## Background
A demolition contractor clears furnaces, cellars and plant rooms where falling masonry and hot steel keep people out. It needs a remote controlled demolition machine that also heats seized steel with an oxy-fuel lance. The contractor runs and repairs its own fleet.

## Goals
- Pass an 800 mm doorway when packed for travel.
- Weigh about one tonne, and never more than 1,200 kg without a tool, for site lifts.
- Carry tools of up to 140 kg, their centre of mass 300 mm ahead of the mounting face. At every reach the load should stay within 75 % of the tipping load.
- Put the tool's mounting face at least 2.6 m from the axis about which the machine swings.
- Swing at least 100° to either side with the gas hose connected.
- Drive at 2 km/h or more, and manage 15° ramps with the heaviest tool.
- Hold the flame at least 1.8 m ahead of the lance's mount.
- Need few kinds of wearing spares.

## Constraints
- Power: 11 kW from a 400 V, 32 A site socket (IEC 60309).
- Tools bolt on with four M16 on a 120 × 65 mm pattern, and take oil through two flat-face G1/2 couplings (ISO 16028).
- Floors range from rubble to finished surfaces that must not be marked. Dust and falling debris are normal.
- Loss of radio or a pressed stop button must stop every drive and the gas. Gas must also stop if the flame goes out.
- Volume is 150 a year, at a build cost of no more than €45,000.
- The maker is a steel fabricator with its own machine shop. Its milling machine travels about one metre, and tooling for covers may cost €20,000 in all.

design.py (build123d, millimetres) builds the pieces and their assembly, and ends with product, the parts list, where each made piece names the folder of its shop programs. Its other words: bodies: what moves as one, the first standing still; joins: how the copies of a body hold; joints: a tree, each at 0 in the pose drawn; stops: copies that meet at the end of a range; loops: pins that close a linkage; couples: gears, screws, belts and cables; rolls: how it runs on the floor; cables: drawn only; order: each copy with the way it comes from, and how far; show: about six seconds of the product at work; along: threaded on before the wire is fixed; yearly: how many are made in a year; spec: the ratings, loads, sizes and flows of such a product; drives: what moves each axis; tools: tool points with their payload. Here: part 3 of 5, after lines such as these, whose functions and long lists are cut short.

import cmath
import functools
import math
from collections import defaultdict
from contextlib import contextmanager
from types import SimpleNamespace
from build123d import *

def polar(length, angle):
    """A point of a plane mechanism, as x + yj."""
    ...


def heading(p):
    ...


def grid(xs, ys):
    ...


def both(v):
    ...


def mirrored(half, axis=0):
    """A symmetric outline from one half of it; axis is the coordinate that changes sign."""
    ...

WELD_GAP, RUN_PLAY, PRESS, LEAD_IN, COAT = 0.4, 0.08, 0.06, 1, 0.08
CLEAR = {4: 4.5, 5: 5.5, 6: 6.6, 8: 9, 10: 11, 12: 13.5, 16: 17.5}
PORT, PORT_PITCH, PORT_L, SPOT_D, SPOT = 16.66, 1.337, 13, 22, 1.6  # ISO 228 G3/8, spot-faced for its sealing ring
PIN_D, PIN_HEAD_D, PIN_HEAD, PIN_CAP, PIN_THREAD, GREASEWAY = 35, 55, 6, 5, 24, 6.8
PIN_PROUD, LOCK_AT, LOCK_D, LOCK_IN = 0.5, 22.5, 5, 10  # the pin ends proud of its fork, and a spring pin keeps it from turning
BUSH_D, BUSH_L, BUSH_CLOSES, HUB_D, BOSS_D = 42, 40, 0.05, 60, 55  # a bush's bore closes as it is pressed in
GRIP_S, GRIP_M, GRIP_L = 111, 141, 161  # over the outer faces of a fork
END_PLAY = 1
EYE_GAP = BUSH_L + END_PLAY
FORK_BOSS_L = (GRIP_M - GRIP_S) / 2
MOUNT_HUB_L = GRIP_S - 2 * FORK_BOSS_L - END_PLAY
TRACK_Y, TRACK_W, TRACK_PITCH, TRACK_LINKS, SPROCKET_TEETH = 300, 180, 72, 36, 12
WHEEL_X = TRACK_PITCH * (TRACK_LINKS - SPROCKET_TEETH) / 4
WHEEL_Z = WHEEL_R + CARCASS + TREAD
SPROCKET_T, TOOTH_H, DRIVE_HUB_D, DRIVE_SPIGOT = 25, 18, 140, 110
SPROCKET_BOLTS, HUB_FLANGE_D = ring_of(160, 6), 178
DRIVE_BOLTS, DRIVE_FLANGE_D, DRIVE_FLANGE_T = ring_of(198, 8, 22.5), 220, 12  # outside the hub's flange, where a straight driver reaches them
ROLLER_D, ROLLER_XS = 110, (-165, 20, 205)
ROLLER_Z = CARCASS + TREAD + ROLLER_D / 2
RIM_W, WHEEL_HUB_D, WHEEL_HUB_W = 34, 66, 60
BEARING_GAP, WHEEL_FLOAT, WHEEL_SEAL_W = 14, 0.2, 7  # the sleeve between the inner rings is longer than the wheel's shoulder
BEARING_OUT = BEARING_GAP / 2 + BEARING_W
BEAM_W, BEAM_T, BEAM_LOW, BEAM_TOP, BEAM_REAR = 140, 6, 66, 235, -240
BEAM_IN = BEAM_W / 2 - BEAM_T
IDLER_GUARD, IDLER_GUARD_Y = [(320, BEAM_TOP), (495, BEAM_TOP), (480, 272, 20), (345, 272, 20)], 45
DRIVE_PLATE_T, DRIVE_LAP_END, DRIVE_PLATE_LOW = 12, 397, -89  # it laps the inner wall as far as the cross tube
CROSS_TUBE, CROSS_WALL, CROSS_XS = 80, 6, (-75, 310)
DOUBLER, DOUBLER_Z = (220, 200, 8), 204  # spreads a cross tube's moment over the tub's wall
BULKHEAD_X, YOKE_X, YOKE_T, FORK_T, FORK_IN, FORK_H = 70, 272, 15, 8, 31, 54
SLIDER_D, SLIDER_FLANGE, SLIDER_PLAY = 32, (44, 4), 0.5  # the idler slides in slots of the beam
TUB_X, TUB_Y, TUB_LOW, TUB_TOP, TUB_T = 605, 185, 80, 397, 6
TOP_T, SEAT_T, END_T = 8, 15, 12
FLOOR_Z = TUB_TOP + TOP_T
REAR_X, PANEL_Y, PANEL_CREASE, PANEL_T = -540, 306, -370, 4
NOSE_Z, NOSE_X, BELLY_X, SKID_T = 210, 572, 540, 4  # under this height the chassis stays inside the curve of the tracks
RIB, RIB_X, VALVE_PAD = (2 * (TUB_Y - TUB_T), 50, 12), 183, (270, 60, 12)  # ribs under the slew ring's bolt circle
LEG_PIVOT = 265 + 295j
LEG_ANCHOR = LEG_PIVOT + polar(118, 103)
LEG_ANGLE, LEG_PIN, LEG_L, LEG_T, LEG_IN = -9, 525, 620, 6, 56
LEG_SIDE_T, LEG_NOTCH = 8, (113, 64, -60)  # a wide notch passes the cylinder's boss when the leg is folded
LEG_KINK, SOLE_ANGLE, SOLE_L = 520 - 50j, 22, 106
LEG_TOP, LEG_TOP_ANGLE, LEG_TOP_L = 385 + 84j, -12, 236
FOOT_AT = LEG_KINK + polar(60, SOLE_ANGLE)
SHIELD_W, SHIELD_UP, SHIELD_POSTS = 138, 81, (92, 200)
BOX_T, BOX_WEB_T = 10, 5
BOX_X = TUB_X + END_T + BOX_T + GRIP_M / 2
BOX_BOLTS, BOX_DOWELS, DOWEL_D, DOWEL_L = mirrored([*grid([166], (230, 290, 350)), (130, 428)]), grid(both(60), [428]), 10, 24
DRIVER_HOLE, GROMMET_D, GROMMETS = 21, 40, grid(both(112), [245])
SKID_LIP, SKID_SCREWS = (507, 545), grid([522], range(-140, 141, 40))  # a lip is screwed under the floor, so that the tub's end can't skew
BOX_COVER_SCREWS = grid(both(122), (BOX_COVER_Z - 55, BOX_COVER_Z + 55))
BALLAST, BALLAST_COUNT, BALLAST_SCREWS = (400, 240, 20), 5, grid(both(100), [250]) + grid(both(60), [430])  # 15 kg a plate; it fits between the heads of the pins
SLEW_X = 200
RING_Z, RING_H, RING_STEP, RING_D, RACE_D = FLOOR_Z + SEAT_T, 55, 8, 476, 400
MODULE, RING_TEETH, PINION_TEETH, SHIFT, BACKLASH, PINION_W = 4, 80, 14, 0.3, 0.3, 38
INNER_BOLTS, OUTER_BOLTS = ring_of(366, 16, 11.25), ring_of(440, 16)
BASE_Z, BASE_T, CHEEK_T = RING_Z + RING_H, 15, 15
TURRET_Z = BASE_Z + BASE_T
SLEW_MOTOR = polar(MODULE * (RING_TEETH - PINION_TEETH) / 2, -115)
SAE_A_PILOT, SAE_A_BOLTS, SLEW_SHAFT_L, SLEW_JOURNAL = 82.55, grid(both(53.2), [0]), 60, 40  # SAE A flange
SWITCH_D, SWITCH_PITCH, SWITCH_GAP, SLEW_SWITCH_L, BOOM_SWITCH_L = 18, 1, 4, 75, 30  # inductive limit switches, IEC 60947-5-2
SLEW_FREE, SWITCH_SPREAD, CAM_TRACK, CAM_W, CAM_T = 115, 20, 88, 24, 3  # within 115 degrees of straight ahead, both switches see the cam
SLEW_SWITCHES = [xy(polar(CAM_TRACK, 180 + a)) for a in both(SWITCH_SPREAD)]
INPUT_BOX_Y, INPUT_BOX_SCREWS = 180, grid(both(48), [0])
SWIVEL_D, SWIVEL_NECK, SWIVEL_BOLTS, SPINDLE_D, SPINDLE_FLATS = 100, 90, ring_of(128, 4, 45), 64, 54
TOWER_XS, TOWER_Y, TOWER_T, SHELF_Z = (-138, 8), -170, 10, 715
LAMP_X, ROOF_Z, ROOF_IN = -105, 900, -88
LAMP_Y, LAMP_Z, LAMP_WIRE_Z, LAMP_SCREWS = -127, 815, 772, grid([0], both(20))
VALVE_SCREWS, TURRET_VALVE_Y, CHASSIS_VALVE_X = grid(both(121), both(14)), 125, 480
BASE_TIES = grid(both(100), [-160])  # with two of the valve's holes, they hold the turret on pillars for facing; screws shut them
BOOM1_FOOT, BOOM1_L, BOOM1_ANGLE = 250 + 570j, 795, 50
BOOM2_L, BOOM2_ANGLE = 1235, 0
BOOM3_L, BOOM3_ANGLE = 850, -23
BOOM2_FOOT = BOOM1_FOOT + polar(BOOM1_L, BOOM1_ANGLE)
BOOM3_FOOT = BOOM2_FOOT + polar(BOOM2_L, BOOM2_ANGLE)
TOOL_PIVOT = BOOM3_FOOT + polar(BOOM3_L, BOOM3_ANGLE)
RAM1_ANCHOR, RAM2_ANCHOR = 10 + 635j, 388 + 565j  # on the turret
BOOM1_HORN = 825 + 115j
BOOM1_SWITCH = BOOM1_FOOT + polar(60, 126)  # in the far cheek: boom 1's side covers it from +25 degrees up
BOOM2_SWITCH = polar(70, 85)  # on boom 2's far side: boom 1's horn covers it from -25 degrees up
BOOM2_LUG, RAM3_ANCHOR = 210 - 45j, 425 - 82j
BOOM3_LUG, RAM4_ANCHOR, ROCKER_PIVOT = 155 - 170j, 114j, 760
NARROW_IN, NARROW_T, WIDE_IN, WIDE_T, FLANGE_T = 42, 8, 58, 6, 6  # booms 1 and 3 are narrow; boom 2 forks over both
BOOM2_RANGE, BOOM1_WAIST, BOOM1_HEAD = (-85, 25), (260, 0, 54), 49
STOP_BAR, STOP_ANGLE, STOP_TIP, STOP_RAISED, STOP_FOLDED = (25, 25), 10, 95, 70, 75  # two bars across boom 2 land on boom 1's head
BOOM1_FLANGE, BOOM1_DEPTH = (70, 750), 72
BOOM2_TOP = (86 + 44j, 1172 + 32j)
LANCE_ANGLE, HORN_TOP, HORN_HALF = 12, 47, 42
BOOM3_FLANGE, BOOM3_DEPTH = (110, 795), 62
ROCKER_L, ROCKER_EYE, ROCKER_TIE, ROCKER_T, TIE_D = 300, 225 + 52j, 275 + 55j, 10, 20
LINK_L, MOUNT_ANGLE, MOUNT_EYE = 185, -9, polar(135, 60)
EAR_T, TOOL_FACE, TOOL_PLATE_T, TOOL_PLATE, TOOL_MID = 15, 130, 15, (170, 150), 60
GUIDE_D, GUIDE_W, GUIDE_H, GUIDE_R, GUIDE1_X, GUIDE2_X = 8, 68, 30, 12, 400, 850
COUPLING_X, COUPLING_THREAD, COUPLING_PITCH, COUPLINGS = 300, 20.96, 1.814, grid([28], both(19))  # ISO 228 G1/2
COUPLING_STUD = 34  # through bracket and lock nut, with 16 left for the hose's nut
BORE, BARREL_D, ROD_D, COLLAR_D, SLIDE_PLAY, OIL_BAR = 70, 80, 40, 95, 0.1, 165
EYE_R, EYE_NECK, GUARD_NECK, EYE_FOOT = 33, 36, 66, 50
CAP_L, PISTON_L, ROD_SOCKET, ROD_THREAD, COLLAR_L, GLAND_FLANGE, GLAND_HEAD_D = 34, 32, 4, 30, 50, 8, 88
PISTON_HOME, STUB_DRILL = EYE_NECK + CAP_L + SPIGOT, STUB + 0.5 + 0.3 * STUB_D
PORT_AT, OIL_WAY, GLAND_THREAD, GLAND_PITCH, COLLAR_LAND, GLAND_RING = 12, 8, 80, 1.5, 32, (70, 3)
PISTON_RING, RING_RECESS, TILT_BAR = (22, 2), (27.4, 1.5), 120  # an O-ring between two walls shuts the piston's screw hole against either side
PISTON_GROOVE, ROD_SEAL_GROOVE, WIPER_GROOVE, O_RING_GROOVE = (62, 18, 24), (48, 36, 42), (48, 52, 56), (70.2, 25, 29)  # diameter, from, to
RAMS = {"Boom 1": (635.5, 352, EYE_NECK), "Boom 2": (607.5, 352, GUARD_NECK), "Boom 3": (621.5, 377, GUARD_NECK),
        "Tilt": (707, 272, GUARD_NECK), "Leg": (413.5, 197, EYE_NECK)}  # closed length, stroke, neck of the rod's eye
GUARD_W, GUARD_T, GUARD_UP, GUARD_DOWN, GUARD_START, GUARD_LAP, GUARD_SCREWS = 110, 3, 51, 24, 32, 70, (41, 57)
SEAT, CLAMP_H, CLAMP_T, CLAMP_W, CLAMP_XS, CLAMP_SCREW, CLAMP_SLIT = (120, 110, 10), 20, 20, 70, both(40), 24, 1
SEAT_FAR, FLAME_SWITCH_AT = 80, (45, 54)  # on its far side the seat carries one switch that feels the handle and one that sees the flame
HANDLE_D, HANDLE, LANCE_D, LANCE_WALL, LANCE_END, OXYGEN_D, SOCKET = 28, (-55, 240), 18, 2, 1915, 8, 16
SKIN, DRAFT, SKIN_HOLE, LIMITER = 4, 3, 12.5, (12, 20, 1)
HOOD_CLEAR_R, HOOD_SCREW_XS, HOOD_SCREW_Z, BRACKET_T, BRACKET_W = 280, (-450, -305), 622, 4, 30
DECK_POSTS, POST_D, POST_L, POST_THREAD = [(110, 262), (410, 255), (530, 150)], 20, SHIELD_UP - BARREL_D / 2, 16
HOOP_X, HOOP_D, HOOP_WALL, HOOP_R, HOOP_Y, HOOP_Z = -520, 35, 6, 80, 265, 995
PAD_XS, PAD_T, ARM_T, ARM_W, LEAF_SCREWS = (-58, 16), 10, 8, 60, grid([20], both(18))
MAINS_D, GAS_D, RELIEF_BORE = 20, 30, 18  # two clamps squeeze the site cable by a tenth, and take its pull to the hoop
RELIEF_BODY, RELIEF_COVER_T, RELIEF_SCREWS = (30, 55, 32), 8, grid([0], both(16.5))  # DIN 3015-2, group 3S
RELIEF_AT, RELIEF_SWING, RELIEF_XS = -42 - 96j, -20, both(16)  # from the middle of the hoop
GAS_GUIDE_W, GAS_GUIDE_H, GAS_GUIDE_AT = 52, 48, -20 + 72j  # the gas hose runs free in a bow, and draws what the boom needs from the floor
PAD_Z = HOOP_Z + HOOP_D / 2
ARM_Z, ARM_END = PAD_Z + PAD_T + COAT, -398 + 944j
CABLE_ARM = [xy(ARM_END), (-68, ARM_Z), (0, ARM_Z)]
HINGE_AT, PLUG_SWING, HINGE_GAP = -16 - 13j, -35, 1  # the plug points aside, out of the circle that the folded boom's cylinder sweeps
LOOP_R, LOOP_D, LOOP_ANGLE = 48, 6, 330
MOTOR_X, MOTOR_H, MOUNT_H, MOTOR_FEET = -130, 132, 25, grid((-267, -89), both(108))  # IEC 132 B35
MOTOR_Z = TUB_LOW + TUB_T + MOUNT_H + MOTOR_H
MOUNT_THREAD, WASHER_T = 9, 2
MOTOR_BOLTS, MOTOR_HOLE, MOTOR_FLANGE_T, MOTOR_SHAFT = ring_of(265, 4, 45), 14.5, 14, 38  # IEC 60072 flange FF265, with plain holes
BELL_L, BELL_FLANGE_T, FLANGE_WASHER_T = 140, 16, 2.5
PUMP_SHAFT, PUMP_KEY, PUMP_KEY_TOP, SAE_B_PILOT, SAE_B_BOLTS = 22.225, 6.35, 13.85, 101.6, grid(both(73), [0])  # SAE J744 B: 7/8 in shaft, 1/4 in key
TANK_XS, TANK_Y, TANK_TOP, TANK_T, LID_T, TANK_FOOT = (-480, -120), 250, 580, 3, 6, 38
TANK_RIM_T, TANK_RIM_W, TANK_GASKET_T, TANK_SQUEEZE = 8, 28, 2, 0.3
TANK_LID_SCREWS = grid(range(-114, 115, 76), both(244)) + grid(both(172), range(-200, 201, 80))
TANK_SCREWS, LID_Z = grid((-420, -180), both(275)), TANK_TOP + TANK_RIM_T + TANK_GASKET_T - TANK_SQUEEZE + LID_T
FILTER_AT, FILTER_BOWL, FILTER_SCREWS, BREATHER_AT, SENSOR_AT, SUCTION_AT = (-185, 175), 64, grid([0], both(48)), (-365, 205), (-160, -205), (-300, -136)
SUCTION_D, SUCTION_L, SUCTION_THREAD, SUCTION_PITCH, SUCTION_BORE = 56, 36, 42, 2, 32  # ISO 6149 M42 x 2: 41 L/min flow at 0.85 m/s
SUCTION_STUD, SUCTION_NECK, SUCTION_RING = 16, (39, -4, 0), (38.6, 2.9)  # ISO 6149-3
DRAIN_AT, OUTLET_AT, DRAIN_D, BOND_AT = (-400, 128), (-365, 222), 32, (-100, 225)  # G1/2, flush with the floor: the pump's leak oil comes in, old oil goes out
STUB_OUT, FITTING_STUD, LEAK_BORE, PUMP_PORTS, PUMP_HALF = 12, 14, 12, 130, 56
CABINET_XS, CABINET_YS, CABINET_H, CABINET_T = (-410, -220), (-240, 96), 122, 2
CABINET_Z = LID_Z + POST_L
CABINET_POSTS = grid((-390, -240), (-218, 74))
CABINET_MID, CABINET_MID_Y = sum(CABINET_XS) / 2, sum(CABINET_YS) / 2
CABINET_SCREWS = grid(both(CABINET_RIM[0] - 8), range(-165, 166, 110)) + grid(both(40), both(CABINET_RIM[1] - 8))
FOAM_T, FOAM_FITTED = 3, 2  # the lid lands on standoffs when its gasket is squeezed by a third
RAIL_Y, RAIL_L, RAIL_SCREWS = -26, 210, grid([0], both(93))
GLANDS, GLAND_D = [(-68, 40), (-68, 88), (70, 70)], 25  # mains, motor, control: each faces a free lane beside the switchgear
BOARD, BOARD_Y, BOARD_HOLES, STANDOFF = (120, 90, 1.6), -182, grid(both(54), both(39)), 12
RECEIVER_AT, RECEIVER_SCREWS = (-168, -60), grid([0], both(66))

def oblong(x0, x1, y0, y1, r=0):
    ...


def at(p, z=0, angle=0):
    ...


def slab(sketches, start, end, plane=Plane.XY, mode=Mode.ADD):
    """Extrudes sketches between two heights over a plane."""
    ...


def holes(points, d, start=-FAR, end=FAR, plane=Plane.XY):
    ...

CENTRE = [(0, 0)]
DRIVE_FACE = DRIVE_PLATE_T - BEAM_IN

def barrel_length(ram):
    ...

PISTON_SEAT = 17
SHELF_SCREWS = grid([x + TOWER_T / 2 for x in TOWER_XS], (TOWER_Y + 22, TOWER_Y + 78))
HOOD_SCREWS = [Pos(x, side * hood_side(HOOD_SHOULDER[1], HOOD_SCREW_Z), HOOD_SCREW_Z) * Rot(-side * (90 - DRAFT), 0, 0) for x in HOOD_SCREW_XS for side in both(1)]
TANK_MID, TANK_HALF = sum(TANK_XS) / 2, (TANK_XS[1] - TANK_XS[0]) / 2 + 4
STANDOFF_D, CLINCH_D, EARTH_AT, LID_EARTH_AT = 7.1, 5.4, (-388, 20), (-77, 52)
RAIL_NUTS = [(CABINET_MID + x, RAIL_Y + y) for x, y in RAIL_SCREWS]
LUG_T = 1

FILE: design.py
def make_cable_clamp_half():
    """The bolts draw two halves shut on each other, which sets the squeeze on the cable."""
    length, width, height = RELIEF_BODY
    with BuildPart() as half:
        slab(oblong(*both(length / 2), *both(width / 2), 2), 0, height / 2)
        holes(CENTRE, RELIEF_BORE, plane=Plane.YZ)
        holes(RELIEF_SCREWS, CLEAR[10])
    return half.part


def make_cable_clamp_cover():
    with BuildPart() as cover:
        slab(oblong(*both(RELIEF_BODY[0] / 2), *both(RELIEF_BODY[1] / 2), 2), 0, RELIEF_COVER_T)
        holes(RELIEF_SCREWS, CLEAR[10])
    return cover.part


def make_o_ring(bore, cord):
    with BuildPart() as ring:
        Torus((bore + cord) / 2, cord / 2)
    return ring.part


# ======== Where each copy lies, what it is joined to, and in which order it goes in
PLACES, BODIES = defaultdict(list), defaultdict(list)
JOINS, JOINTS, LOOPS, COUPLES, DRIVES, STOPS, FLOWS, CABLES = [], [], [], [], [], [], [], []
BENCHES, FORKS = [[]], {}
HERE, FLIP = Location(), Rot(180, 0, 0)
SIDE_VIEW, END_VIEW = Plane.XZ.location, Plane.YZ.location
ALONG_X, ALONG_Y = Rot(0, 90, 0), Rot(-90, 0, 0)  # lay a piece's z along x or y
UP, DOWN, FORWARD, BACK = (0, 0, 1), (0, 0, -1), (1, 0, 0), (-1, 0, 0)


def point(frame, x=0, y=0, z=0):
    return [round(v, 4) for v in (frame * Pos(x, y, z)).position]


def way(frame, x=0, y=0, z=0):
    return [round(v, 6) for v in (frame * Pos(x, y, z)).position - frame.position]


def copy_of(name, place, body, **joins):
    PLACES[name].append(place)
    copy = f"{name}-{len(PLACES[name])}"
    BODIES[body].append(copy)
    for kind, others in joins.items():
        JOINS.extend([copy, other, kind] for other in ([others] if isinstance(others, str) else others))
    return copy


def step(copies, come, travel):
    """come: the direction that the copies come from, or the words of the step."""
    words = come if isinstance(come, dict) else {"from": list(come), "travel": travel}
    BENCHES[-1].append({"put": copies, **(words if BENCHES[-1] else {})})
    return copies


def put(name, place, body, come=None, travel=150, **joins):
    """One copy in a step of its own; it comes along its own z unless told otherwise."""
    return step([copy_of(name, place, body, **joins)], come or way(place, z=1), travel)[0]


def unit(place, parts, come=None, travel=200):
    """The parts (name, body) of one bought unit."""
    return step([copy_of(name, place, body) for name, body in parts], come or way(place, z=1), travel)


def screws(name, face, points, body):
    """Screws that go straight into a face."""
    return step([copy_of(name, face * Pos(*p), body) for p in points], way(face, z=1), int(name.rpartition("x")[2]) + 2)


@contextmanager
def bench(name, come, travel=400):
    """What is built aside, and then goes in as one."""
    BENCHES.append([])
    yield
    steps = BENCHES.pop()
    BENCHES[-1].append({"group": name, "steps": steps})
    step(["@" + name], come, travel)


def hinge(name, on, frame, **words):
    JOINTS.append({"name": name, "type": "hinge", "on": on, "moves": name, "at": point(frame), "axis": way(frame, z=1), **words})


def drive(joint, by, rated, peak, speed):
    DRIVES.append({"joint": joint, "by": by, "rated": rated, "peak": peak, "speed": speed, "brake": joint != "pump"})


def key(place):
    return tuple(round(v + 0.01) for v in point(place, LOCK_AT))


def fork_face(copy, *places):
    """Notes the copy that the heads of pins bear on at these places."""
    FORKS.update({key(place): copy for place in places})


def pin(frame, grip, body):
    """A pin from the far side, its head on a spring pin; washer and bolt are drawn tight on the pin's own end."""
    head = frame * FLIP * Pos(0, 0, grip / 2)
    put("Spring pin", head * Pos(LOCK_AT, 0, -LOCK_IN), body, travel=20, press=FORKS[key(head)])
    put({GRIP_S: "Short pin", GRIP_M: "Middle pin", GRIP_L: "Long pin"}[grip], head, body, travel=grip + 10)
    put("Grease nipple", head * Pos(0, 0, PIN_HEAD), body, travel=10)
    put("Pin washer", frame * Pos(0, 0, grip / 2 + PIN_PROUD), body, travel=20)
    screws("Bolt M12x25", frame * Pos(0, 0, grip / 2 + PIN_PROUD + PIN_CAP), CENTRE, body)


def pair(name, frame, inner, t, body, **joins):
    """Two like plates, each at a distance from the middle plane: the far one, then the near one."""
    return [put(name, frame * Pos(0, 0, z), body, way(frame, z=side), **joins) for side, z in ((-1, -inner - t), (1, inner))]


BOSSES = {"Fork boss": FORK_BOSS_L, "Short boss": (GRIP_S - EYE_GAP) / 2, "Long boss": (GRIP_M - EYE_GAP) / 2}


def bosses(name, frame, inner, body, plates, come=None):
    for turn, plate in zip((FLIP, HERE), plates):
        boss = put(name, frame * turn * Pos(0, 0, inner), body, come, weld=plate)
        fork_face(boss, frame * turn * Pos(0, 0, inner + BOSSES[name]))


def hub(name, frame, length, body, plates):
    return put(name, frame * Pos(0, 0, -length / 2), body, weld=plates), frame, length


def bushes(hubs, body):
    for seat, frame, length in hubs:
        for turn in (FLIP, HERE):
            put("Bush", frame * turn * Pos(0, 0, length / 2 - BUSH_L), body, travel=60, press=seat)


def eye_bush(frame, body, seat):
    put("Bush", frame * Pos(0, 0, -BUSH_L / 2), body, travel=60, press=seat)

def cylinder(name, kind, plane, anchor, tip, on, moves, come, guard=1, port=1, elbow=-135):
    """A cylinder between two pins of a plane. guard, port (of the cap): 1 above its axis, -1 below; elbow (of the collar): degrees from above toward the near side."""
    closed, stroke, neck = RAMS[kind]
    length, barrel_body, rod_body = abs(tip - anchor), name + " barrel", name + " rod"
    frame = plane * at(anchor, angle=heading(tip - anchor))
    out, back = way(frame, 1), way(frame, -1)

    def station(x, turn=0):
        return frame * Pos(x, 0, 0) * Rot(turn, 0, 0) * END_VIEW

    mouth = EYE_NECK + CAP_L + barrel_length(kind)
    cap_at, collar_at = station(EYE_NECK, 90 - 90 * port), station(mouth, elbow)
    piston_at = station(length - closed + PISTON_HOME)
    eye_at = frame * Pos(length, 0, 0) * (Rot(0, 180, 0) if guard > 0 else Rot(0, 0, 180))
    port_at = cap_at * Pos(BARREL_D / 2 - SPOT, 0, PORT_AT) * ALONG_X
    elbow_at = collar_at * Pos(COLLAR_D / 2 - SPOT, 0, PORT_AT) * ALONG_X
    with bench(name + " cylinder", come):
        barrel = put(kind + " barrel", station(EYE_NECK + CAP_L), barrel_body)
        cap = put("Cylinder cap", cap_at, barrel_body, back, weld=barrel)
        put("Cylinder collar", collar_at, barrel_body, weld=barrel)
        foot = put("Eye", frame, barrel_body, back, weld=cap)
        if kind == "Leg":
            for x in SHIELD_POSTS:
                put("Post", frame * Pos(x, BARREL_D / 2) * ALONG_Y, barrel_body, weld=barrel)
        eye_bush(frame, barrel_body, foot)
        with bench(name + " piston rod", out, stroke + 150):
            rod = put(kind + " rod", piston_at * Pos(0, 0, PISTON_L - ROD_SOCKET), rod_body)
            eye_bush(eye_at, rod_body, put("Guard eye" if neck == GUARD_NECK else "Eye", eye_at, rod_body, out, weld=rod))
            with bench(name + " gland", back, stroke + 150):
                gland = put("Gland", station(mouth), barrel_body)
                put("Rod guide tape", station(mouth), barrel_body, back)
                put("Rod seal", station(mouth), barrel_body)
                put("Wiper", station(mouth), barrel_body)
                put("Gland O-ring", station(mouth + sum(O_RING_GROOVE[1:]) / 2), barrel_body, back)
            put("Piston O-ring", piston_at * Pos(0, 0, PISTON_L - ROD_SOCKET - RING_RECESS[1] / 2), rod_body, back)
            piston = put("Piston", piston_at, rod_body, back)
            screws("Cap screw M16x35", piston_at * Pos(0, 0, PISTON_SEAT) * FLIP, CENTRE, rod_body)
            seal = put("Piston seal", piston_at, rod_body, back)
            put("Piston guide tape", piston_at, rod_body, back)
        put("Elbow", port_at, barrel_body)
        put("Elbow", elbow_at, barrel_body)
        if neck == GUARD_NECK:
            put(kind + " rod guard", eye_at, rod_body, way(eye_at, y=1))
            screws("Button screw M8x16", eye_at * Pos(0, GUARD_UP + GUARD_T) * ALONG_Y, grid(GUARD_SCREWS, [0]), rod_body)
    hinge(barrel_body, on, frame)
    ends = [round(closed - length, 3), round(closed + stroke - length, 3)]
    JOINTS.append({"name": rod_body, "type": "slide", "on": barrel_body, "moves": rod_body, "at": point(frame, mouth), "axis": out, "range": ends})
    LOOPS.append({"between": [rod_body, moves], "at": point(frame, length), "axis": way(frame, z=1)})
    FLOWS.append({"of": "oil", "bar": OIL_BAR, "in": point(cap_at, BARREL_D / 2 - 16, 0, PORT_AT), "out": point(piston_at, z=-1), "bore": OIL_WAY})
    FLOWS.append({"of": "oil", "bar": OIL_BAR, "in": point(collar_at, BORE / 2 - 3, 0, PORT_AT), "out": point(piston_at, 0, BORE / 2 - 7, PISTON_L + 2), "bore": 5})
    return SimpleNamespace(slide=rod_body, by=[barrel, piston], holds=[barrel, seal], ends=[[piston, cap], [piston, gland]],
                           frame=frame, body=barrel_body, port=port_at, elbow=elbow_at)


def powered(joint, ram, speed, lifts_out, pulls=False, bar=OIL_BAR):
    """The cylinder drives the hinge, and its stroke ends the range of one that has no stops of its own."""
    push, pull = (round(bar / 10 * math.pi / 4 * (BORE**2 - d**2), -2) for d in (0, ROD_D))
    drive(ram.slide, ram.by, pull if pulls else push, push, speed)
    words = next(j for j in JOINTS if j["name"] == joint)
    words["holds_by"] = ram.holds  # what holds is the oil, shut in between this seal and the load-holding valves, not friction
    if all(stop["joint"] != joint for stop in STOPS):
        STOPS.extend({"joint": joint, "at": angle, "between": end} for angle, end in zip(words["range"], ram.ends if lifts_out else ram.ends[::-1]))


def build_chassis():
    """The welded frame, with MAG fillet welds throughout. Its core, 386 high, is welded first and goes on the mill to have the slew seat faced.
    Track frames, hoop and panels follow; their seams lie 200 and more from the seat."""
    tub = put("Tub", HERE, "chassis")
    put("Valve pad", VALVE_SEAT, "chassis", travel=350, weld=tub)
    ribs = [put("Tub rib", Pos(SLEW_X + x - RIB[2] / 2, 0, TUB_TOP - RIB[1] / 2) * END_VIEW, "chassis", UP, weld=tub) for x in both(RIB_X)]
    doublers = {side: [put("Tub doubler", Pos(x, side * TUB_Y, DOUBLER_Z) * Rot(-90 * side, 0, 0), "chassis", weld=tub) for x in CROSS_XS] for side in both(1)}
    top = put("Top plate", Pos(0, 0, TUB_TOP), "chassis", weld=[tub, *ribs])
    for turn in (0, 180):
        put("End flange", Rot(0, 0, turn) * Pos(TUB_X, 0, 0) * END_VIEW, "chassis", weld=[tub, top])
    put("Slew seat", Pos(SLEW_X, 0, FLOOR_Z), "chassis", weld=top)
    for x, y in mirrored(DECK_POSTS, 1):
        put("Deck post", Pos(x, y, FLOOR_Z), "chassis", weld=top)
    # The core frame is faced here
    for side in both(1):
        middle, outward = Pos(0, side * TRACK_Y, 0), Rot(-90 * side, 0, 0)
        with bench(f"{SIDES[side]} track frame", (0, side, 0)):
            outer = put(SIDES[side].capitalize() + " track beam", middle, "chassis")
            beam = put("Track beam wall", middle * Pos(0, -side * (BEAM_IN + BEAM_T / 2), 0), "chassis", DOWN, 200, weld=outer)
            put("Bulkhead", middle * Pos(BULKHEAD_X - FORK_T, 0, WHEEL_Z) * END_VIEW, "chassis", DOWN, weld=[outer, beam])
            plate_y = side * (DRIVE_PLATE_T / 2 - BEAM_IN) + DRIVE_PLATE_T / 2
            plate = put("Drive plate", middle * Pos(-WHEEL_X, plate_y, WHEEL_Z) * SIDE_VIEW, "chassis", BACK, 250, weld=[beam, outer])
            put("Beam end", middle * Pos(BEAM_REAR + 2 * BEAM_T, 0, WHEEL_Z) * Rot(0, 0, 90 - 90 * side) * END_VIEW, "chassis", BACK, 350, weld=[outer, plate])
            put("Idler guard", middle * Pos(0, side * IDLER_GUARD_Y, 0) * SIDE_VIEW, "chassis", UP, weld=outer)
            tie = put("Drive tie", Pos(-WHEEL_X, 0, WHEEL_Z) * Rot(0, 0, 90 + 90 * side) * SIDE_VIEW, "chassis", (0, -side, 0), weld=plate)
            tubes = [put("Cross tube", Pos(x, side * (TUB_Y + DOUBLER[2]), WHEEL_Z) * outward, "chassis", (0, -side, 0), weld=beam) for x in CROSS_XS]
        JOINS.extend([*seam, "weld"] for seam in zip([*tubes, tie], [*doublers[side], tub]))
    hoop = put("Hoop", Pos(HOOP_X, 0, 0), "chassis", weld=top)
    pad = put("Arm pad", ARM * Pos(0, 0, PAD_Z), "chassis", weld=hoop)
    put("Gas hose guide", GAS_BOW, "chassis", weld=pad)
    panels = [put(SIDES[side].capitalize() + " side panel", HERE, "chassis", (0, side, 0), weld=top) for side in both(1)]
    put("Rear wall", Pos(REAR_X - PANEL_T, 0, 0) * END_VIEW, "chassis", UP, 300, weld=[top, *panels])


SIDES = {-1: "right", 1: "left"}
VALVE_SEAT = Pos(CHASSIS_VALVE_X, 0, TUB_LOW + TUB_T) * Rot(0, 0, 90)  # across the tub, under an opening of the top plate
ARM = Pos(HOOP_X, 0, 0)
PLUG, GAS_BOW = ARM * at(HINGE_AT, angle=PLUG_SWING), ARM * at(GAS_GUIDE_AT, PAD_Z + PAD_T)
ARM_TIP = ARM * SIDE_VIEW * at(ARM_END, angle=heading(complex(*CABLE_ARM[1]) - ARM_END))
RING = Pos((ARM_TIP * Pos(4, -LOOP_R - LOOP_D / 2)).position) * SIDE_VIEW
RELIEF = ARM * at(RELIEF_AT, PAD_Z + PAD_T + RELIEF_BODY[2] / 2, RELIEF_SWING)


def track_wheel(name, piece, centre, come, fork=None):
    """A wheel on two bearings, packed with grease between two seals, and its axle. A roller's is screwed fast; the idler's slides."""
    with bench(name + " set", come):
        wheel = put(piece, centre, name)
        for turn in (HERE, FLIP):
            outer, _ = unit(centre * turn * Pos(0, 0, BEARING_GAP / 2), [("Bearing outer ring", name), ("Bearing inner ring", "chassis")])
            JOINS.append([outer, wheel, "press"])
            put("Wheel seal", centre * turn * Pos(0, 0, WHEEL_HUB_W / 2 - WHEEL_SEAL_W), name, press=wheel)
            if turn is HERE:
                put("Distance sleeve", centre * Pos(0, 0, -BEARING_GAP / 2), "chassis", way(centre, z=-1))
        if fork:
            with bench(name + " fork", BACK):
                yoke = put("Fork yoke", fork * Pos(YOKE_X, 0, 0) * END_VIEW, "chassis")
                pair("Fork arm", fork * Pos(WHEEL_X, 0, 0) * SIDE_VIEW, FORK_IN, FORK_T, "chassis", weld=yoke)
                put("Tensioner", fork * Pos(BULKHEAD_X, 0, 0) * ALONG_X * Rot(0, 0, 180 * (fork.position.Y > 0)), "chassis", BACK)
                screws("Bolt M12x30", fork * Pos(YOKE_X + YOKE_T, 0, 0) * ALONG_X, CENTRE, "chassis")
        put("Idler axle" if fork else "Axle", centre, "chassis")
        put("Idler spacer" if fork else "Axle spacer", centre * FLIP * Pos(0, 0, BEARING_OUT), "chassis")
    for turn, kind in ((HERE, "Button screw"), (FLIP, "Bolt")):
        wall = centre * turn * Pos(0, 0, BEAM_W / 2)
        if fork:
            put("Slider", wall * Pos(0, 0, SLIDER_PLAY), "chassis", travel=10)
            screws(kind + " M10x25", wall * Pos(0, 0, SLIDER_PLAY + SLIDER_FLANGE[1]), CENTRE, "chassis")
        else:
            screws(kind + " M10x20", wall, CENTRE, "chassis")
    hinge(name, "chassis", Pos(centre.position) * ALONG_Y)
    return wheel


def build_running_gear(side):
    name, line, outward = SIDES[side] + " track", Pos(0, side * TRACK_Y, WHEEL_Z), Rot(-90 * side, 0, 0)
    axis = line * Pos(-WHEEL_X, 0, 0) * outward
    motor = unit(axis, [("Travel motor", "chassis"), ("Travel hub", name)])
    screws("Cap screw M10x25", axis * Pos(0, 0, DRIVE_FACE + DRIVE_FLANGE_T), DRIVE_BOLTS, "chassis")
    sprocket = put("Sprocket", axis, name)
    screws("Cap screw M10x40", axis * Pos(0, 0, SPROCKET_T / 2), SPROCKET_BOLTS, name)
    hinge(name, "chassis", Pos(axis.position) * ALONG_Y)
    drive(name, motor, 600, 850, 290)
    wheels = {SIDES[side] + " idler": track_wheel(SIDES[side] + " idler", "Idler", line * Pos(WHEEL_X, 0, 0) * outward, FORWARD, line)}
    for k, x in enumerate(ROLLER_XS, 1):
        roller = f"{SIDES[side]} roller {k}"
        wheels[roller] = track_wheel(roller, "Track roller", line * Pos(x, 0, ROLLER_Z - WHEEL_Z) * outward, DOWN)
    belt = put("Rubber track", line * SIDE_VIEW, "chassis", {"in_place": "wound"})  # it is endless, is levered on with the idler slid back, and runs round
    COUPLES.extend({"follows": joint, "drive": name, "between": [wheel, sprocket], "belt": belt} for joint, wheel in wheels.items())


PUMP_INLET = Pos(MOTOR_X + BELL_L + PUMP_PORTS, -PUMP_HALF, MOTOR_Z) * SIDE_VIEW * Rot(0, 0, 155)


def suction_elbow(name, port):
    """Its O-ring is rolled into the neck, and is drawn into the port's cone, which squeezes it."""
    with bench(name, way(port, z=1), 150):
        put("Suction elbow", port, "chassis")
        put("Suction O-ring", port * Pos(0, 0, -SUCTION_RING[1] / 2), "chassis", way(port, z=-1), 30)


def build_power_unit():
    flange = Pos(MOTOR_X, 0, MOTOR_Z) * END_VIEW
    feet = Pos(MOTOR_X, 0, TUB_LOW + TUB_T)
    with bench("power unit", BACK, 850):
        motor = unit(flange, [("Motor stator", "chassis"), ("Motor rotor", "pump")])
        for p in MOTOR_FEET:
            put("Rubber mount", feet * Pos(*p), "chassis", DOWN)
        screws("Bolt M10x20", feet * Pos(0, 0, MOUNT_H + 12), MOTOR_FEET, "chassis")
        coupling = put("Shaft coupling", flange, "pump", press=motor[1])  # both hubs are keyed push fits with set screws
        put("Bell housing", flange, "chassis")
        for p in MOTOR_BOLTS:  # the nuts go in sideways, between flange and cooling ribs
            front, behind = flange * Pos(*p, BELL_FLANGE_T), flange * Pos(*p, -MOTOR_FLANGE_T) * FLIP
            put("Washer M12", front, "chassis", travel=20)
            put("Washer M12", behind, "chassis", way(flange, *p), 40)
            put("Lock nut M12", behind * Pos(0, 0, FLANGE_WASHER_T), "chassis", way(flange, *p), 40)
        screws("Bolt M12x55", flange * Pos(0, 0, BELL_FLANGE_T + FLANGE_WASHER_T), MOTOR_BOLTS, "chassis")
        _, shaft = unit(flange * Pos(0, 0, BELL_L), [("Pump", "chassis"), ("Pump shaft", "pump")])
        JOINS.append([shaft, coupling, "press"])
        screws("Bolt M12x30", flange * Pos(0, 0, BELL_L + 14), SAE_B_BOLTS, "chassis")
        suction_elbow("pump elbow", PUMP_INLET)
    for p in MOTOR_FEET:
        put("Washer M10", feet * Pos(*p, -TUB_T) * FLIP, "chassis", travel=20)
    screws("Bolt M10x16", feet * Pos(0, 0, -TUB_T - WASHER_T) * FLIP, MOTOR_FEET, "chassis")
    hinge("pump", "chassis", flange)
    drive("pump", motor, 72, 180, 8760)
    valves = VALVE_SEAT * Pos(0, 0, VALVE_PAD[2])
    put("Valve block", valves, "chassis", travel=400)
    screws("Bolt M8x20", valves * Pos(0, 0, 10), VALVE_SCREWS, "chassis")


def build_leg(name, plane, outward):
    """outward turns its pins so that their nipples face away from the chassis."""
    frame = plane * at(LEG_PIVOT, angle=LEG_ANGLE)
    ram = cylinder(name, "Leg", plane, LEG_ANCHOR, LEG_PIVOT + polar(LEG_PIN, LEG_ANGLE), "chassis", name, way(plane, 1))
    with bench(name + " weldment", way(ram.frame, 1), 650):
        belly = put("Leg belly", frame, name)
        sides = pair("Leg side", frame, LEG_IN, LEG_SIDE_T, name, weld=belly)
        root = hub("Wide hub", frame, GRIP_M - END_PLAY, name, sides)
        bosses("Long boss", frame * at(LEG_PIN), EYE_GAP / 2, name, sides)
        put("Leg top", frame * at(LEG_TOP, angle=LEG_TOP_ANGLE), name, way(frame, y=1), weld=sides)
        bushes([root], name)
        sole = frame * at(FOOT_AT, angle=SOLE_ANGLE) * Rot(90, 0, 0)
        put("Foot", sole, name)
        screws("Cap screw M12x45", sole * Pos(0, 0, 20), CENTRE, name)
        put("Lock nut M12", sole * FLIP * Pos(0, 0, LEG_T), name, {"path": [way(sole, z=-20), way(sole, 120)]})
    hinge(name, "chassis", frame, range=[-20, 95])  # from about -15 on, the foot is on the floor and lifts the machine
    put("Leg shield", ram.frame, ram.body, way(ram.frame, y=1))
    screws("Button screw M8x16", ram.frame * Pos(0, SHIELD_UP + GUARD_T) * ALONG_Y, grid(SHIELD_POSTS, [0]), ram.body)
    pin(plane * at(LEG_PIVOT) * outward, GRIP_L, "chassis")
    pin(plane * at(LEG_ANCHOR) * outward, GRIP_L, "chassis")
    pin(frame * at(LEG_PIN) * outward, GRIP_M, name)
    powered(name, ram, 45, False)
    return ram


def build_outriggers(end, turn, flange):
    """A box with two legs, built aside, hung on two dowels and bolted to an end of the tub."""
    box = Rot(0, 0, turn) * Pos(BOX_X, 0, 0) * END_VIEW
    planes, outward = (box, box * Rot(0, 180, 0)), (FLIP, HERE)
    for p in BOX_DOWELS:
        put("Dowel", box * Pos(*p, -GRIP_L / 2 - END_T), "chassis", travel=30, press=flange)
    with bench(end + " outriggers", way(box, z=1)):
        web = put("Box web", box, "chassis")
        plates = [put("Inner box plate", box * Pos(0, 0, -GRIP_L / 2), "chassis", way(box, z=-1), weld=web),
                  put("Outer box plate", box * Pos(0, 0, GRIP_M / 2), "chassis", weld=web)]
        put("Skid plate", Rot(0, 0, turn), "chassis", DOWN, weld=plates[0])
        for plane, order, out in zip(planes, (plates, plates[::-1]), outward):
            bosses("Long boss", plane * at(LEG_ANCHOR), EYE_GAP / 2, "chassis", order, UP)
            fork_face(plates[1], *(plane * at(p) * out * Pos(0, 0, -GRIP_L / 2) for p in (LEG_PIVOT, LEG_ANCHOR)))
        for p in GROMMETS:
            put("Grommet", box * Pos(*p, -(GRIP_M + BOX_T) / 2), "chassis", way(box, z=-1), 30)
        rams = [build_leg(f"{end} {SIDES[round(way(plane, 1)[1])]} leg", plane, out) for plane, out in zip(planes, outward)]
    screws("Cap screw M12x25", box * Pos(0, 0, -GRIP_M / 2), BOX_BOLTS, "chassis")
    screws("Button screw M8x10", Rot(0, 0, turn) * Pos(0, 0, TUB_LOW - SKID_T) * FLIP, SKID_SCREWS, "chassis")
    face = box * Pos(0, 0, GRIP_L / 2)
    if end == "front":
        put("Box cover", face, "chassis")
        screws("Button screw M8x16", face * Pos(0, 0, GUARD_T), BOX_COVER_SCREWS, "chassis")
    else:  # the ballast shuts the rear box
        for k in range(BALLAST_COUNT):
            put("Ballast plate", face * Pos(0, 0, k * BALLAST[2]), "chassis")
        screws("Bolt M12x110", face * Pos(0, 0, BALLAST_COUNT * BALLAST[2]), BALLAST_SCREWS, "chassis")
    return list(zip(planes, rams))


SLEW = Pos(SLEW_X, 0, 0)
INPUT_BOX = SLEW * Pos(0, INPUT_BOX_Y, TURRET_Z)


def limit_switch(name, frame, target, wall, body):
    """Screwed through a wall until its gap to the target is right, and locked."""
    put(name, frame * Pos(0, 0, target + SWITCH_GAP), body, travel=80)
    put("Switch nut", frame * Pos(0, 0, wall), body, travel=20)


CHEEK_SWITCH = SIDE_VIEW * at(BOOM1_SWITCH) * FLIP
CAM_TOP = FLOOR_Z + 12 + CAM_T


def build_turret():
    unit(SLEW * Pos(0, 0, FLOOR_Z), [("Swivel housing", "chassis"), ("Swivel spindle", "slew")])
    put("Slew cam", SLEW * Pos(0, 0, CAM_TOP - CAM_T), "chassis")
    screws("Bolt M8x25", SLEW * Pos(0, 0, CAM_TOP), SWIVEL_BOLTS, "chassis")
    unit(SLEW * Pos(0, 0, RING_Z), [("Slew ring inner race", "chassis"), ("Slew ring outer race", "slew")])
    screws("Cap screw M12x45", SLEW * Pos(0, 0, BASE_Z - RING_STEP - 15), INNER_BOLTS, "chassis")
    with bench("turret", UP):
        base = put("Turret base", SLEW * Pos(0, 0, BASE_Z), "slew")
        cheeks = [put("Turret cheek", SIDE_VIEW * Pos(0, 0, -GRIP_M / 2), "slew", UP, weld=base),
                  put("Arched turret cheek", SIDE_VIEW * Pos(0, 0, GRIP_S / 2), "slew", UP, weld=base)]
        fork_face(cheeks[0], *(SIDE_VIEW * at(p, -GRIP_M / 2) for p in (RAM1_ANCHOR, RAM2_ANCHOR)))
        fork_face(cheeks[1], SIDE_VIEW * at(BOOM1_FOOT, GRIP_M / 2))
        for anchor in (RAM1_ANCHOR, RAM2_ANCHOR):
            bosses("Short boss", SIDE_VIEW * at(anchor), EYE_GAP / 2, "slew", cheeks, UP)
        for x in TOWER_XS:
            put("Tower post", SLEW * Pos(x, 0, 0) * END_VIEW, "slew", UP, 250, weld=[base, cheeks[1]])
        screws("Button screw M8x10", SLEW * Pos(0, 0, TURRET_Z), BASE_TIES, "slew")
        for p in SLEW_SWITCHES:
            limit_switch("Slew switch", SLEW * Pos(*p), CAM_TOP, TURRET_Z, "slew")
        limit_switch("Boom switch", CHEEK_SWITCH, NARROW_IN + NARROW_T, GRIP_M / 2, "slew")
    screws("Cap screw M12x35", SLEW * Pos(0, 0, TURRET_Z), OUTER_BOLTS, "slew")
    # It is endless. A lowered boom would meet the hood from 130 degrees on, so the limit switches stop it at 115 unless both booms are up and the lance is off.
    hinge("slew", "chassis", SLEW * Pos(0, 0, RING_Z + RING_H / 2), after={"boom 1": 25})


def fit_out_turret():
    seat = SLEW * at(SLEW_MOTOR, TURRET_Z)
    shaft = seat * Rot(0, 0, heading(SLEW_MOTOR))
    end = shaft * Pos(0, 0, -SLEW_SHAFT_L)
    with bench("slew drive", {"path": [[0, 0, 80], [(sum(TOWER_XS) + TOWER_T) / 2 - SLEW_MOTOR.real, 0, 0], [0, 0, 320]]}):  # down midway between the posts
        motor = step([copy_of("Slew motor", seat, "slew"), copy_of("Slew motor shaft", shaft, "slew pinion")], UP, 0)
        pinion = put("Pinion", end, "slew pinion", DOWN)
        put("Pinion washer", end * FLIP, "slew pinion")
        screws("Bolt M8x20", end * FLIP * Pos(0, 0, PIN_CAP), CENTRE, "slew pinion")
    screws("Cap screw M12x30", seat * Pos(0, 0, 16), SAE_A_BOLTS, "slew")
    hinge("slew pinion", "slew", seat)
    COUPLES.append({"follows": "slew pinion", "drive": "slew", "ratio": -RING_TEETH / PINION_TEETH, "between": [pinion, "Slew ring inner race-1"]})
    drive("slew", motor, 1800, 1900, 36)  # the crossover valve opens at 125 bar: 340 N m on the motor's shaft
    with bench("lamp house", UP):
        shelf = put("Lamp shelf", SLEW * Pos(0, 0, SHELF_Z), "slew")
        back = put("Lamp back", SLEW * Pos(LAMP_X - TOWER_T, 0, 0) * END_VIEW, "slew", UP, weld=shelf)
        put("Lamp guard", SLEW, "slew", weld=[shelf, back])
        lamp = SLEW * Pos(LAMP_X, LAMP_Y, LAMP_Z) * END_VIEW
        put("Work lamp", lamp, "slew")
        screws("Bolt M8x20", lamp * FLIP * Pos(0, 0, TOWER_T), LAMP_SCREWS, "slew")
    screws("Cap screw M5x16", SLEW * Pos(0, 0, SHELF_Z + TOWER_T), SHELF_SCREWS, "slew")
    valves = SLEW * Pos(0, TURRET_VALVE_Y, TURRET_Z)
    put("Valve block", valves, "slew", travel=400)
    screws("Bolt M8x20", valves * Pos(0, 0, 10), VALVE_SCREWS, "slew")
    put("Input box", INPUT_BOX, "slew", travel=400)
    screws("Button screw M6x12", INPUT_BOX * Pos(0, 0, 4), INPUT_BOX_SCREWS, "slew")


def meeting(a, reach_a, b, reach_b):
    """Where two links from a and b meet, left of the line from a to b."""
    span = abs(b - a)
    return a + polar(reach_a, heading(b - a) + math.degrees(math.acos((reach_a**2 + span**2 - reach_b**2) / (2 * reach_a * span))))


ROCKER_FOOT = BOOM3_FOOT + polar(ROCKER_PIVOT, BOOM3_ANGLE)
LINK_FOOT = TOOL_PIVOT + MOUNT_EYE * polar(1, MOUNT_ANGLE)
LINK_HEAD = meeting(ROCKER_FOOT, ROCKER_L, LINK_FOOT, LINK_L)
BOOM1, BOOM2, BOOM3, ROCKER, LINK, MOUNT = (SIDE_VIEW * at(p, angle=a) for p, a in (
    (BOOM1_FOOT, BOOM1_ANGLE), (BOOM2_FOOT, BOOM2_ANGLE), (BOOM3_FOOT, BOOM3_ANGLE),
    (ROCKER_FOOT, heading(LINK_HEAD - ROCKER_FOOT)), (LINK_FOOT, heading(LINK_HEAD - LINK_FOOT)), (TOOL_PIVOT, MOUNT_ANGLE)))
HORN = BOOM3 * at(RAM4_ANCHOR, angle=LANCE_ANGLE) * Pos(0, HORN_TOP)
LANCE = HORN * Pos(0, SEAT[2] + CLAMP_H) * ALONG_X
GAS_VALVE = LANCE * Pos(0, 0, HANDLE[0]) * FLIP
LANCE_SWITCH, FLAME_SWITCH = LANCE * ALONG_X * Rot(0, 0, 90), LANCE * Pos(FLAME_SWITCH_AT[1], 0, 0) * Rot(0, 0, 90)
SWITCH_TAB = BOOM2 * at(BOOM2_SWITCH, angle=heading(BOOM2_SWITCH)) * FLIP
COUPLING_BRACKET = BOOM3 * Pos(COUPLING_X, 0, -NARROW_IN - NARROW_T) * ALONG_X


def in_side_view(frame, p):
    x, _, z = (frame * at(p)).position
    return complex(x, z)


def stop_bar(at_angle, edge, along, off):
    """Where a bar lies in boom 2 so that, at an angle of the joint, it is flat on an edge of boom 1."""
    return BOOM2 * Rot(0, 0, BOOM1_ANGLE - BOOM2_ANGLE - at_angle + edge) * Pos(along + math.copysign(STOP_BAR[0] / 2, along), -off - STOP_BAR[1] / 2 - COAT, -WIDE_IN)


BOOM1_TAPER = math.degrees(math.asin((BOOM1_WAIST[2] - BOOM1_HEAD) / (BOOM1_L - BOOM1_WAIST[0])))
STOP_BARS = stop_bar(BOOM2_RANGE[0], BOOM1_TAPER, -STOP_FOLDED, BOOM1_HEAD), stop_bar(BOOM2_RANGE[1], STOP_ANGLE, STOP_RAISED, 0)


def hose_guides(name, frame, outer, body, sides):
    for turn, side in zip((Rot(0, 180, 0), HERE), sides):
        put(name, frame * turn * Pos(0, 0, outer), body, weld=side)


def build_booms():
    with bench("boom 1 weldment", way(BOOM1, 1)):
        belly = put("Boom 1 flange", BOOM1, "boom 1")
        sides = pair("Boom 1 side", BOOM1, NARROW_IN, NARROW_T, "boom 1", weld=belly)
        put("Boom 1 flange", BOOM1 * at(sum(BOOM1_FLANGE), angle=180), "boom 1", way(BOOM1, y=1), weld=[*sides, belly])
        hubs = [hub("Boom hub", BOOM1 * at(p), GRIP_S - END_PLAY, "boom 1", sides) for p in (0, BOOM1_L)]
        bosses("Short boss", BOOM1 * at(BOOM1_HORN), EYE_GAP / 2, "boom 1", sides)
        hose_guides("Hose guide", BOOM1 * at(GUIDE1_X), NARROW_IN + NARROW_T, "boom 1", sides)
        bushes(hubs, "boom 1")
    pin(SIDE_VIEW * at(BOOM1_FOOT) * FLIP, GRIP_M, "slew")  # its nipple faces away from the valve block
    hinge("boom 1", "slew", BOOM1, range=[-15, 75], after={"boom 2": -20})

    with bench("boom 2 weldment", way(BOOM2, 1)):
        belly = put("Boom 2 belly", BOOM2, "boom 2")
        sides = pair("Boom 2 side", BOOM2, WIDE_IN, WIDE_T, "boom 2", weld=belly)
        put("Boom 2 top", BOOM2 * at(BOOM2_TOP[0], angle=heading(BOOM2_TOP[1] - BOOM2_TOP[0])), "boom 2", UP, weld=[*sides, belly])
        bars = [put("Stop bar", place, "boom 2", BACK, weld=sides) for place in STOP_BARS]
        for p in (0, BOOM2_L):
            bosses("Fork boss", BOOM2 * at(p), GRIP_S / 2, "boom 2", sides)
        for p in (BOOM2_LUG, RAM3_ANCHOR):
            bosses("Long boss", BOOM2 * at(p), EYE_GAP / 2, "boom 2", sides)
        hose_guides("Long hose guide", BOOM2 * at(GUIDE2_X), WIDE_IN + WIDE_T, "boom 2", sides)
        put("Switch tab", SWITCH_TAB * Pos(0, 0, WIDE_IN + WIDE_T), "boom 2", weld=sides[0])
        limit_switch("Boom switch", SWITCH_TAB, NARROW_IN + NARROW_T, WIDE_IN + 2 * WIDE_T, "boom 2")
    pin(BOOM2, GRIP_M, "boom 2")
    STOPS.extend({"joint": "boom 2", "at": angle, "between": [bar, "Boom 1 side-1"]} for angle, bar in zip(BOOM2_RANGE, bars))
    hinge("boom 2", "boom 1", BOOM2, range=list(BOOM2_RANGE), after={"boom 1": 35})  # its cylinder stands on the turret; here the stroke reaches both stops

    with bench("boom 3 weldment", FORWARD):
        belly = put("Boom 3 flange", BOOM3 * Pos(BOOM3_FLANGE[0], -BOOM3_DEPTH / 2 - FLANGE_T), "boom 3")
        sides = pair("Boom 3 side", BOOM3, NARROW_IN, NARROW_T, "boom 3", weld=belly)
        put("Boom 3 flange", BOOM3 * Pos(BOOM3_FLANGE[0], BOOM3_DEPTH / 2), "boom 3", way(BOOM3, y=1), weld=sides)
        hubs = [hub("Boom hub", BOOM3, GRIP_S - END_PLAY, "boom 3", sides), hub("Wide hub", ROCKER, GRIP_M - END_PLAY, "boom 3", sides)]
        for p in (BOOM3_LUG, RAM4_ANCHOR):
            bosses("Short boss", BOOM3 * at(p), EYE_GAP / 2, "boom 3", sides)
        bosses("Fork boss", MOUNT, GRIP_S / 2 - FORK_BOSS_L, "boom 3", sides)
        seat = put("Lance seat", HORN * ALONG_Y, "boom 3", weld=sides)
        for x in CLAMP_XS:
            put("Lance saddle", LANCE * Pos(0, 0, x) * Rot(0, 0, 180), "boom 3", way(HORN, y=1), weld=seat)
        for switch, edge in ((LANCE_SWITCH, SEAT_FAR), (FLAME_SWITCH, SEAT[0] / 2)):
            put("Switch tab", switch * Pos(0, 0, edge), "boom 3", weld=seat)
        put("Coupling bracket", COUPLING_BRACKET, "boom 3", (0, 1, 0), weld=sides[0])
        bushes(hubs, "boom 3")
        limit_switch("Lance switch", LANCE_SWITCH, HANDLE_D / 2, SEAT_FAR + WIDE_T, "boom 3")
        put("Flame switch", FLAME_SWITCH * Pos(0, 0, FLAME_SWITCH_AT[0]), "boom 3", travel=80)
        put("Switch nut", FLAME_SWITCH * Pos(0, 0, SEAT[0] / 2 + WIDE_T), "boom 3", travel=60)
        for x, y in COUPLINGS:
            put("Tool coupling", COUPLING_BRACKET * Pos(x, y, ROCKER_T), "boom 3")
            put("Bulkhead nut", COUPLING_BRACKET * Pos(x, y) * FLIP, "boom 3", travel=COUPLING_STUD)
    pin(BOOM2 * at(BOOM2_L), GRIP_M, "boom 2")
    hinge("boom 3", "boom 2", BOOM3, range=[-75, 35])

def build_tool_linkage():
    with bench("tool mount", way(MOUNT, 1)):
        plate = put("Tool plate", MOUNT * Pos(TOOL_FACE - TOOL_PLATE_T, TOOL_MID) * ALONG_X, "tool tilt")
        ears = pair("Mount ear", MOUNT, EYE_GAP / 2, EAR_T, "tool tilt", weld=plate)
        root = hub("Mount hub", MOUNT, MOUNT_HUB_L, "tool tilt", ears)
        bosses("Short boss", LINK, EYE_GAP / 2, "tool tilt", ears)
        bushes([root], "tool tilt")
    pin(MOUNT, GRIP_S, "boom 3")
    hinge("tool tilt", "boom 3", MOUNT, range=[-125, 25])
    ram = cylinder("tool tilt", "Tilt", SIDE_VIEW, in_side_view(BOOM3, RAM4_ANCHOR), in_side_view(ROCKER, ROCKER_EYE), "boom 3", "rocker", way(HORN, 1, -0.05), 1, -1, 135)
    pin(BOOM3 * at(RAM4_ANCHOR), GRIP_S, "boom 3")
    powered("tool tilt", ram, 100, False, pulls=True, bar=TILT_BAR)
    with bench("rocker weldment", way(BOOM3, y=1)):
        tie = put("Rocker tie", ROCKER * at(ROCKER_TIE, -GRIP_M / 2), "rocker")
        plates = pair("Rocker plate", ROCKER, GRIP_M / 2, ROCKER_T, "rocker", weld=tie)
        fork_face(plates[0], *(ROCKER * at(p, -GRIP_L / 2) for p in (0, ROCKER_EYE, ROCKER_L)))
        for p in (ROCKER_EYE, ROCKER_L):
            bosses("Long boss", ROCKER * at(p), EYE_GAP / 2, "rocker", plates, way(ROCKER, y=-1))
    pin(ROCKER, GRIP_L, "rocker")
    pin(ROCKER * at(ROCKER_EYE), GRIP_L, "rocker")
    hinge("rocker", "boom 3", ROCKER)
    with bench("bushed link", way(MOUNT, 0.2, 1)):
        link = put("Tilt link", LINK, "tilt link")
        for p in (0, LINK_L):
            eye_bush(LINK * at(p), "tilt link", link)
    pin(LINK, GRIP_S, "tool tilt")
    pin(ROCKER * at(ROCKER_L), GRIP_L, "rocker")
    hinge("tilt link", "rocker", LINK * at(LINK_L))
    LOOPS.append({"between": ["tilt link", "tool tilt"], "at": point(LINK), "axis": way(LINK, z=1)})
    return ram


def boom_cylinder(joint, anchor, tip, on, grip, come, sides, pulls=False):
    ram = cylinder(joint, joint.capitalize(), SIDE_VIEW, anchor, in_side_view(tip, 0), on, joint, come, *sides)
    pin(SIDE_VIEW * at(anchor), GRIP_M, on)
    pin(tip, grip, joint)
    powered(joint, ram, 100, not pulls, pulls)
    return ram


def build_boom_cylinders():
    """At 165 bar each pushes 63 kN and pulls 43 kN."""
    swung_up = {"turn": {"at": point(SIDE_VIEW * at(RAM2_ANCHOR)), "axis": [0, 1, 0], "angle": 22}, "from": [0.93, 0, 0.37], "travel": 300}
    return [boom_cylinder("boom 1", RAM1_ANCHOR, BOOM1 * at(BOOM1_HORN), "slew", GRIP_S, way(BOOM1, y=1), (1, 1, -45), pulls=True),
            boom_cylinder("boom 2", RAM2_ANCHOR, BOOM2 * at(BOOM2_LUG), "slew", GRIP_M, swung_up, (-1, -1, -45)),
            boom_cylinder("boom 3", in_side_view(BOOM2, RAM3_ANCHOR), BOOM3 * at(BOOM3_LUG), "boom 2", GRIP_S, DOWN, (-1, 1, -45))]


TANK_OUTLET = Pos(*SUCTION_AT, FLOOR_Z - STUB_OUT) * FLIP
LEAK_PORT, DRAIN_PORT = (Pos(*p, FLOOR_Z - STUB_OUT) * FLIP for p in (DRAIN_AT, OUTLET_AT))


def build_tank():
    """It is washed out while its lid is off. The hoses go on its elbows before it is lowered, and on the pump through the belly hatch."""
    top, rim = Pos(0, 0, LID_Z), Pos(TANK_MID, 0, TANK_TOP)
    with bench("tank", {"path": [[0, 0, 260], [0, 700, 0]]}):
        shell = put("Tank shell", HERE, "chassis")
        ends = [put("Tank end", Pos(TANK_MID, 0, 0) * Rot(0, 0, 90 - 90 * side), "chassis", (0, side, 0), weld=shell) for side in both(1)]
        put("Suction stub", TANK_OUTLET * FLIP, "chassis", DOWN, weld=shell)
        for port in (LEAK_PORT, DRAIN_PORT):
            put("Drain stub", port * FLIP, "chassis", DOWN, weld=shell)
        put("Tank rim", rim, "chassis", weld=[shell, *ends])
        put("Suction strainer", TANK_OUTLET * FLIP * Pos(0, 0, SUCTION_L), "chassis", travel=200)
        suction_elbow("tank elbow", TANK_OUTLET)
        for name, port in (("Leak-oil elbow", LEAK_PORT), ("Drain valve", DRAIN_PORT)):
            put(name, port, "chassis")
    screws("Bolt M8x12", Pos(0, 0, FLOOR_Z + TANK_T), TANK_SCREWS, "chassis")
    put("Tank gasket", rim * Pos(0, 0, TANK_RIM_T), "chassis")
    with bench("tank top", UP, 150):
        lid = put("Tank lid", top * Pos(0, 0, -LID_T), "chassis")
        for (x, turn), screw in zip(grid(HOOD_SCREW_XS, (180, 0)), HOOD_SCREWS):
            bracket = put("Hood bracket", Pos(x, 0, 0) * Rot(0, 0, turn), "chassis", weld=lid)
            put("Weld nut", screw * FLIP * Pos(0, 0, SKIN + BRACKET_T), "chassis", travel=20, weld=bracket)
        for p in CABINET_POSTS:
            put("Post", top * Pos(*p), "chassis", weld=lid)
    screws("Button screw M6x16", top * Pos(TANK_MID, 0, 0), TANK_LID_SCREWS, "chassis")
    for name, place, points in (("Return filter", FILTER_AT, FILTER_SCREWS), ("Radio receiver", RECEIVER_AT, RECEIVER_SCREWS)):
        put(name, top * Pos(*place), "chassis", travel=200)
        screws("Button screw M6x12", top * Pos(*place, 6), points, "chassis")
    put("Filler cap", top * Pos(*BREATHER_AT), "chassis")
    put("Oil sensor", top * Pos(*SENSOR_AT), "chassis")


SWITCHGEAR = {"Circuit breaker": (54, 85, 75), "Contactor": (45, 125, 98), "Phase relay": (17.5, 85, 75), "Safety relay": (22.5, 99, 112),
              "Power supply": (65, 125, 118)}  # width, length, height


def earth_lug(face):
    """A lug on a serrated washer that bites through the paint; gives the face for the screw or nut."""
    put("Lock washer", face, "chassis", travel=20)
    put("Earth lug", face * Pos(0, 0, LUG_T), "chassis", travel=20)
    return face * Pos(0, 0, 2 * LUG_T)


def build_cabinet():
    """Welded all round, and shut by a gasketed lid."""
    base = Pos(0, 0, CABINET_Z)
    floor, rim = base * Pos(CABINET_MID, 0, CABINET_T), base * Pos(CABINET_MID, CABINET_MID_Y, CABINET_H)
    lid = rim * Pos(0, 0, CABINET_T + FOAM_FITTED)
    with bench("cabinet", UP, 150):
        body = put("Cabinet", base, "chassis")
        wall = base * Pos(CABINET_MID, CABINET_YS[1] + CABINET_T, 0) * SIDE_VIEW
        ends = [put("Cabinet end", base * Pos(CABINET_MID, CABINET_YS[0], 0) * SIDE_VIEW, "chassis", weld=body),
                put("Cabinet gland plate", wall, "chassis", (0, 1, 0), weld=body)]
        with bench("cabinet rim", UP, 50):
            frame = put("Cabinet rim", rim, "chassis", weld=[body, *ends])
            for p in CABINET_SCREWS:
                put("Lid standoff", rim * Pos(*p), "chassis", DOWN, 10, press=frame)
        for p in GLANDS:
            put("Cable gland", wall * Pos(*p) * FLIP, "chassis")
            put("Gland nut", wall * Pos(*p, CABINET_T), "chassis")
        for x, y in BOARD_HOLES:
            put("Standoff", floor * Pos(x, BOARD_Y + y, -CABINET_T), "chassis", DOWN, press=body)
        for p in RAIL_NUTS:
            put("Clinch nut", base * Pos(*p) * FLIP, "chassis", travel=10, press=body)
        screws("Button screw M6x16", earth_lug(base * Pos(*EARTH_AT, CABINET_T)), CENTRE, "chassis")
        put("Nut M6", earth_lug(base * Pos(*EARTH_AT) * Rot(0, 180, 0) * Rot(0, 0, 90)), "chassis", travel=20)
    screws("Button screw M8x16", base * Pos(0, 0, CABINET_T), CABINET_POSTS, "chassis")
    screws("Button screw M6x10", earth_lug(Pos(*BOND_AT, FLOOR_Z)), CENTRE, "chassis")
    rail = put("Mounting rail", floor * Pos(0, RAIL_Y, 0), "chassis")
    screws("Cap screw M4x6", floor * Pos(0, RAIL_Y, 1), RAIL_SCREWS, "chassis")
    y = RAIL_Y + sum(width for width, *_ in SWITCHGEAR.values()) / 2
    for name, (width, *_) in SWITCHGEAR.items():
        put(name, floor * Pos(0, y - width / 2, 0), "chassis", travel=120, snap=rail)
        y -= width
    board = base * Pos(CABINET_MID, BOARD_Y, STANDOFF)
    put("Control board", board, "chassis")
    screws("Cap screw M4x6", board * Pos(0, 0, BOARD[2]), BOARD_HOLES, "chassis")
    put("Cabinet gasket", rim * Pos(0, 0, CABINET_T), "chassis", travel=100)
    with bench("earthed lid", UP, 100):
        put("Cabinet lid", lid, "chassis")
        screws("Button screw M6x12", earth_lug(lid * Pos(*LID_EARTH_AT) * FLIP), CENTRE, "chassis")
        put("Nut M6", lid * Pos(*LID_EARTH_AT, CABINET_T), "chassis", travel=20)
    screws("Cap screw M4x6", lid * Pos(0, 0, CABINET_T), CABINET_SCREWS, "chassis")


def cover_screws(places):
    for place in places:
        put("Compression limiter", place, "chassis", travel=10)
        screws("Button screw M8x16", place * Pos(0, 0, LIMITER[2]), CENTRE, "chassis")
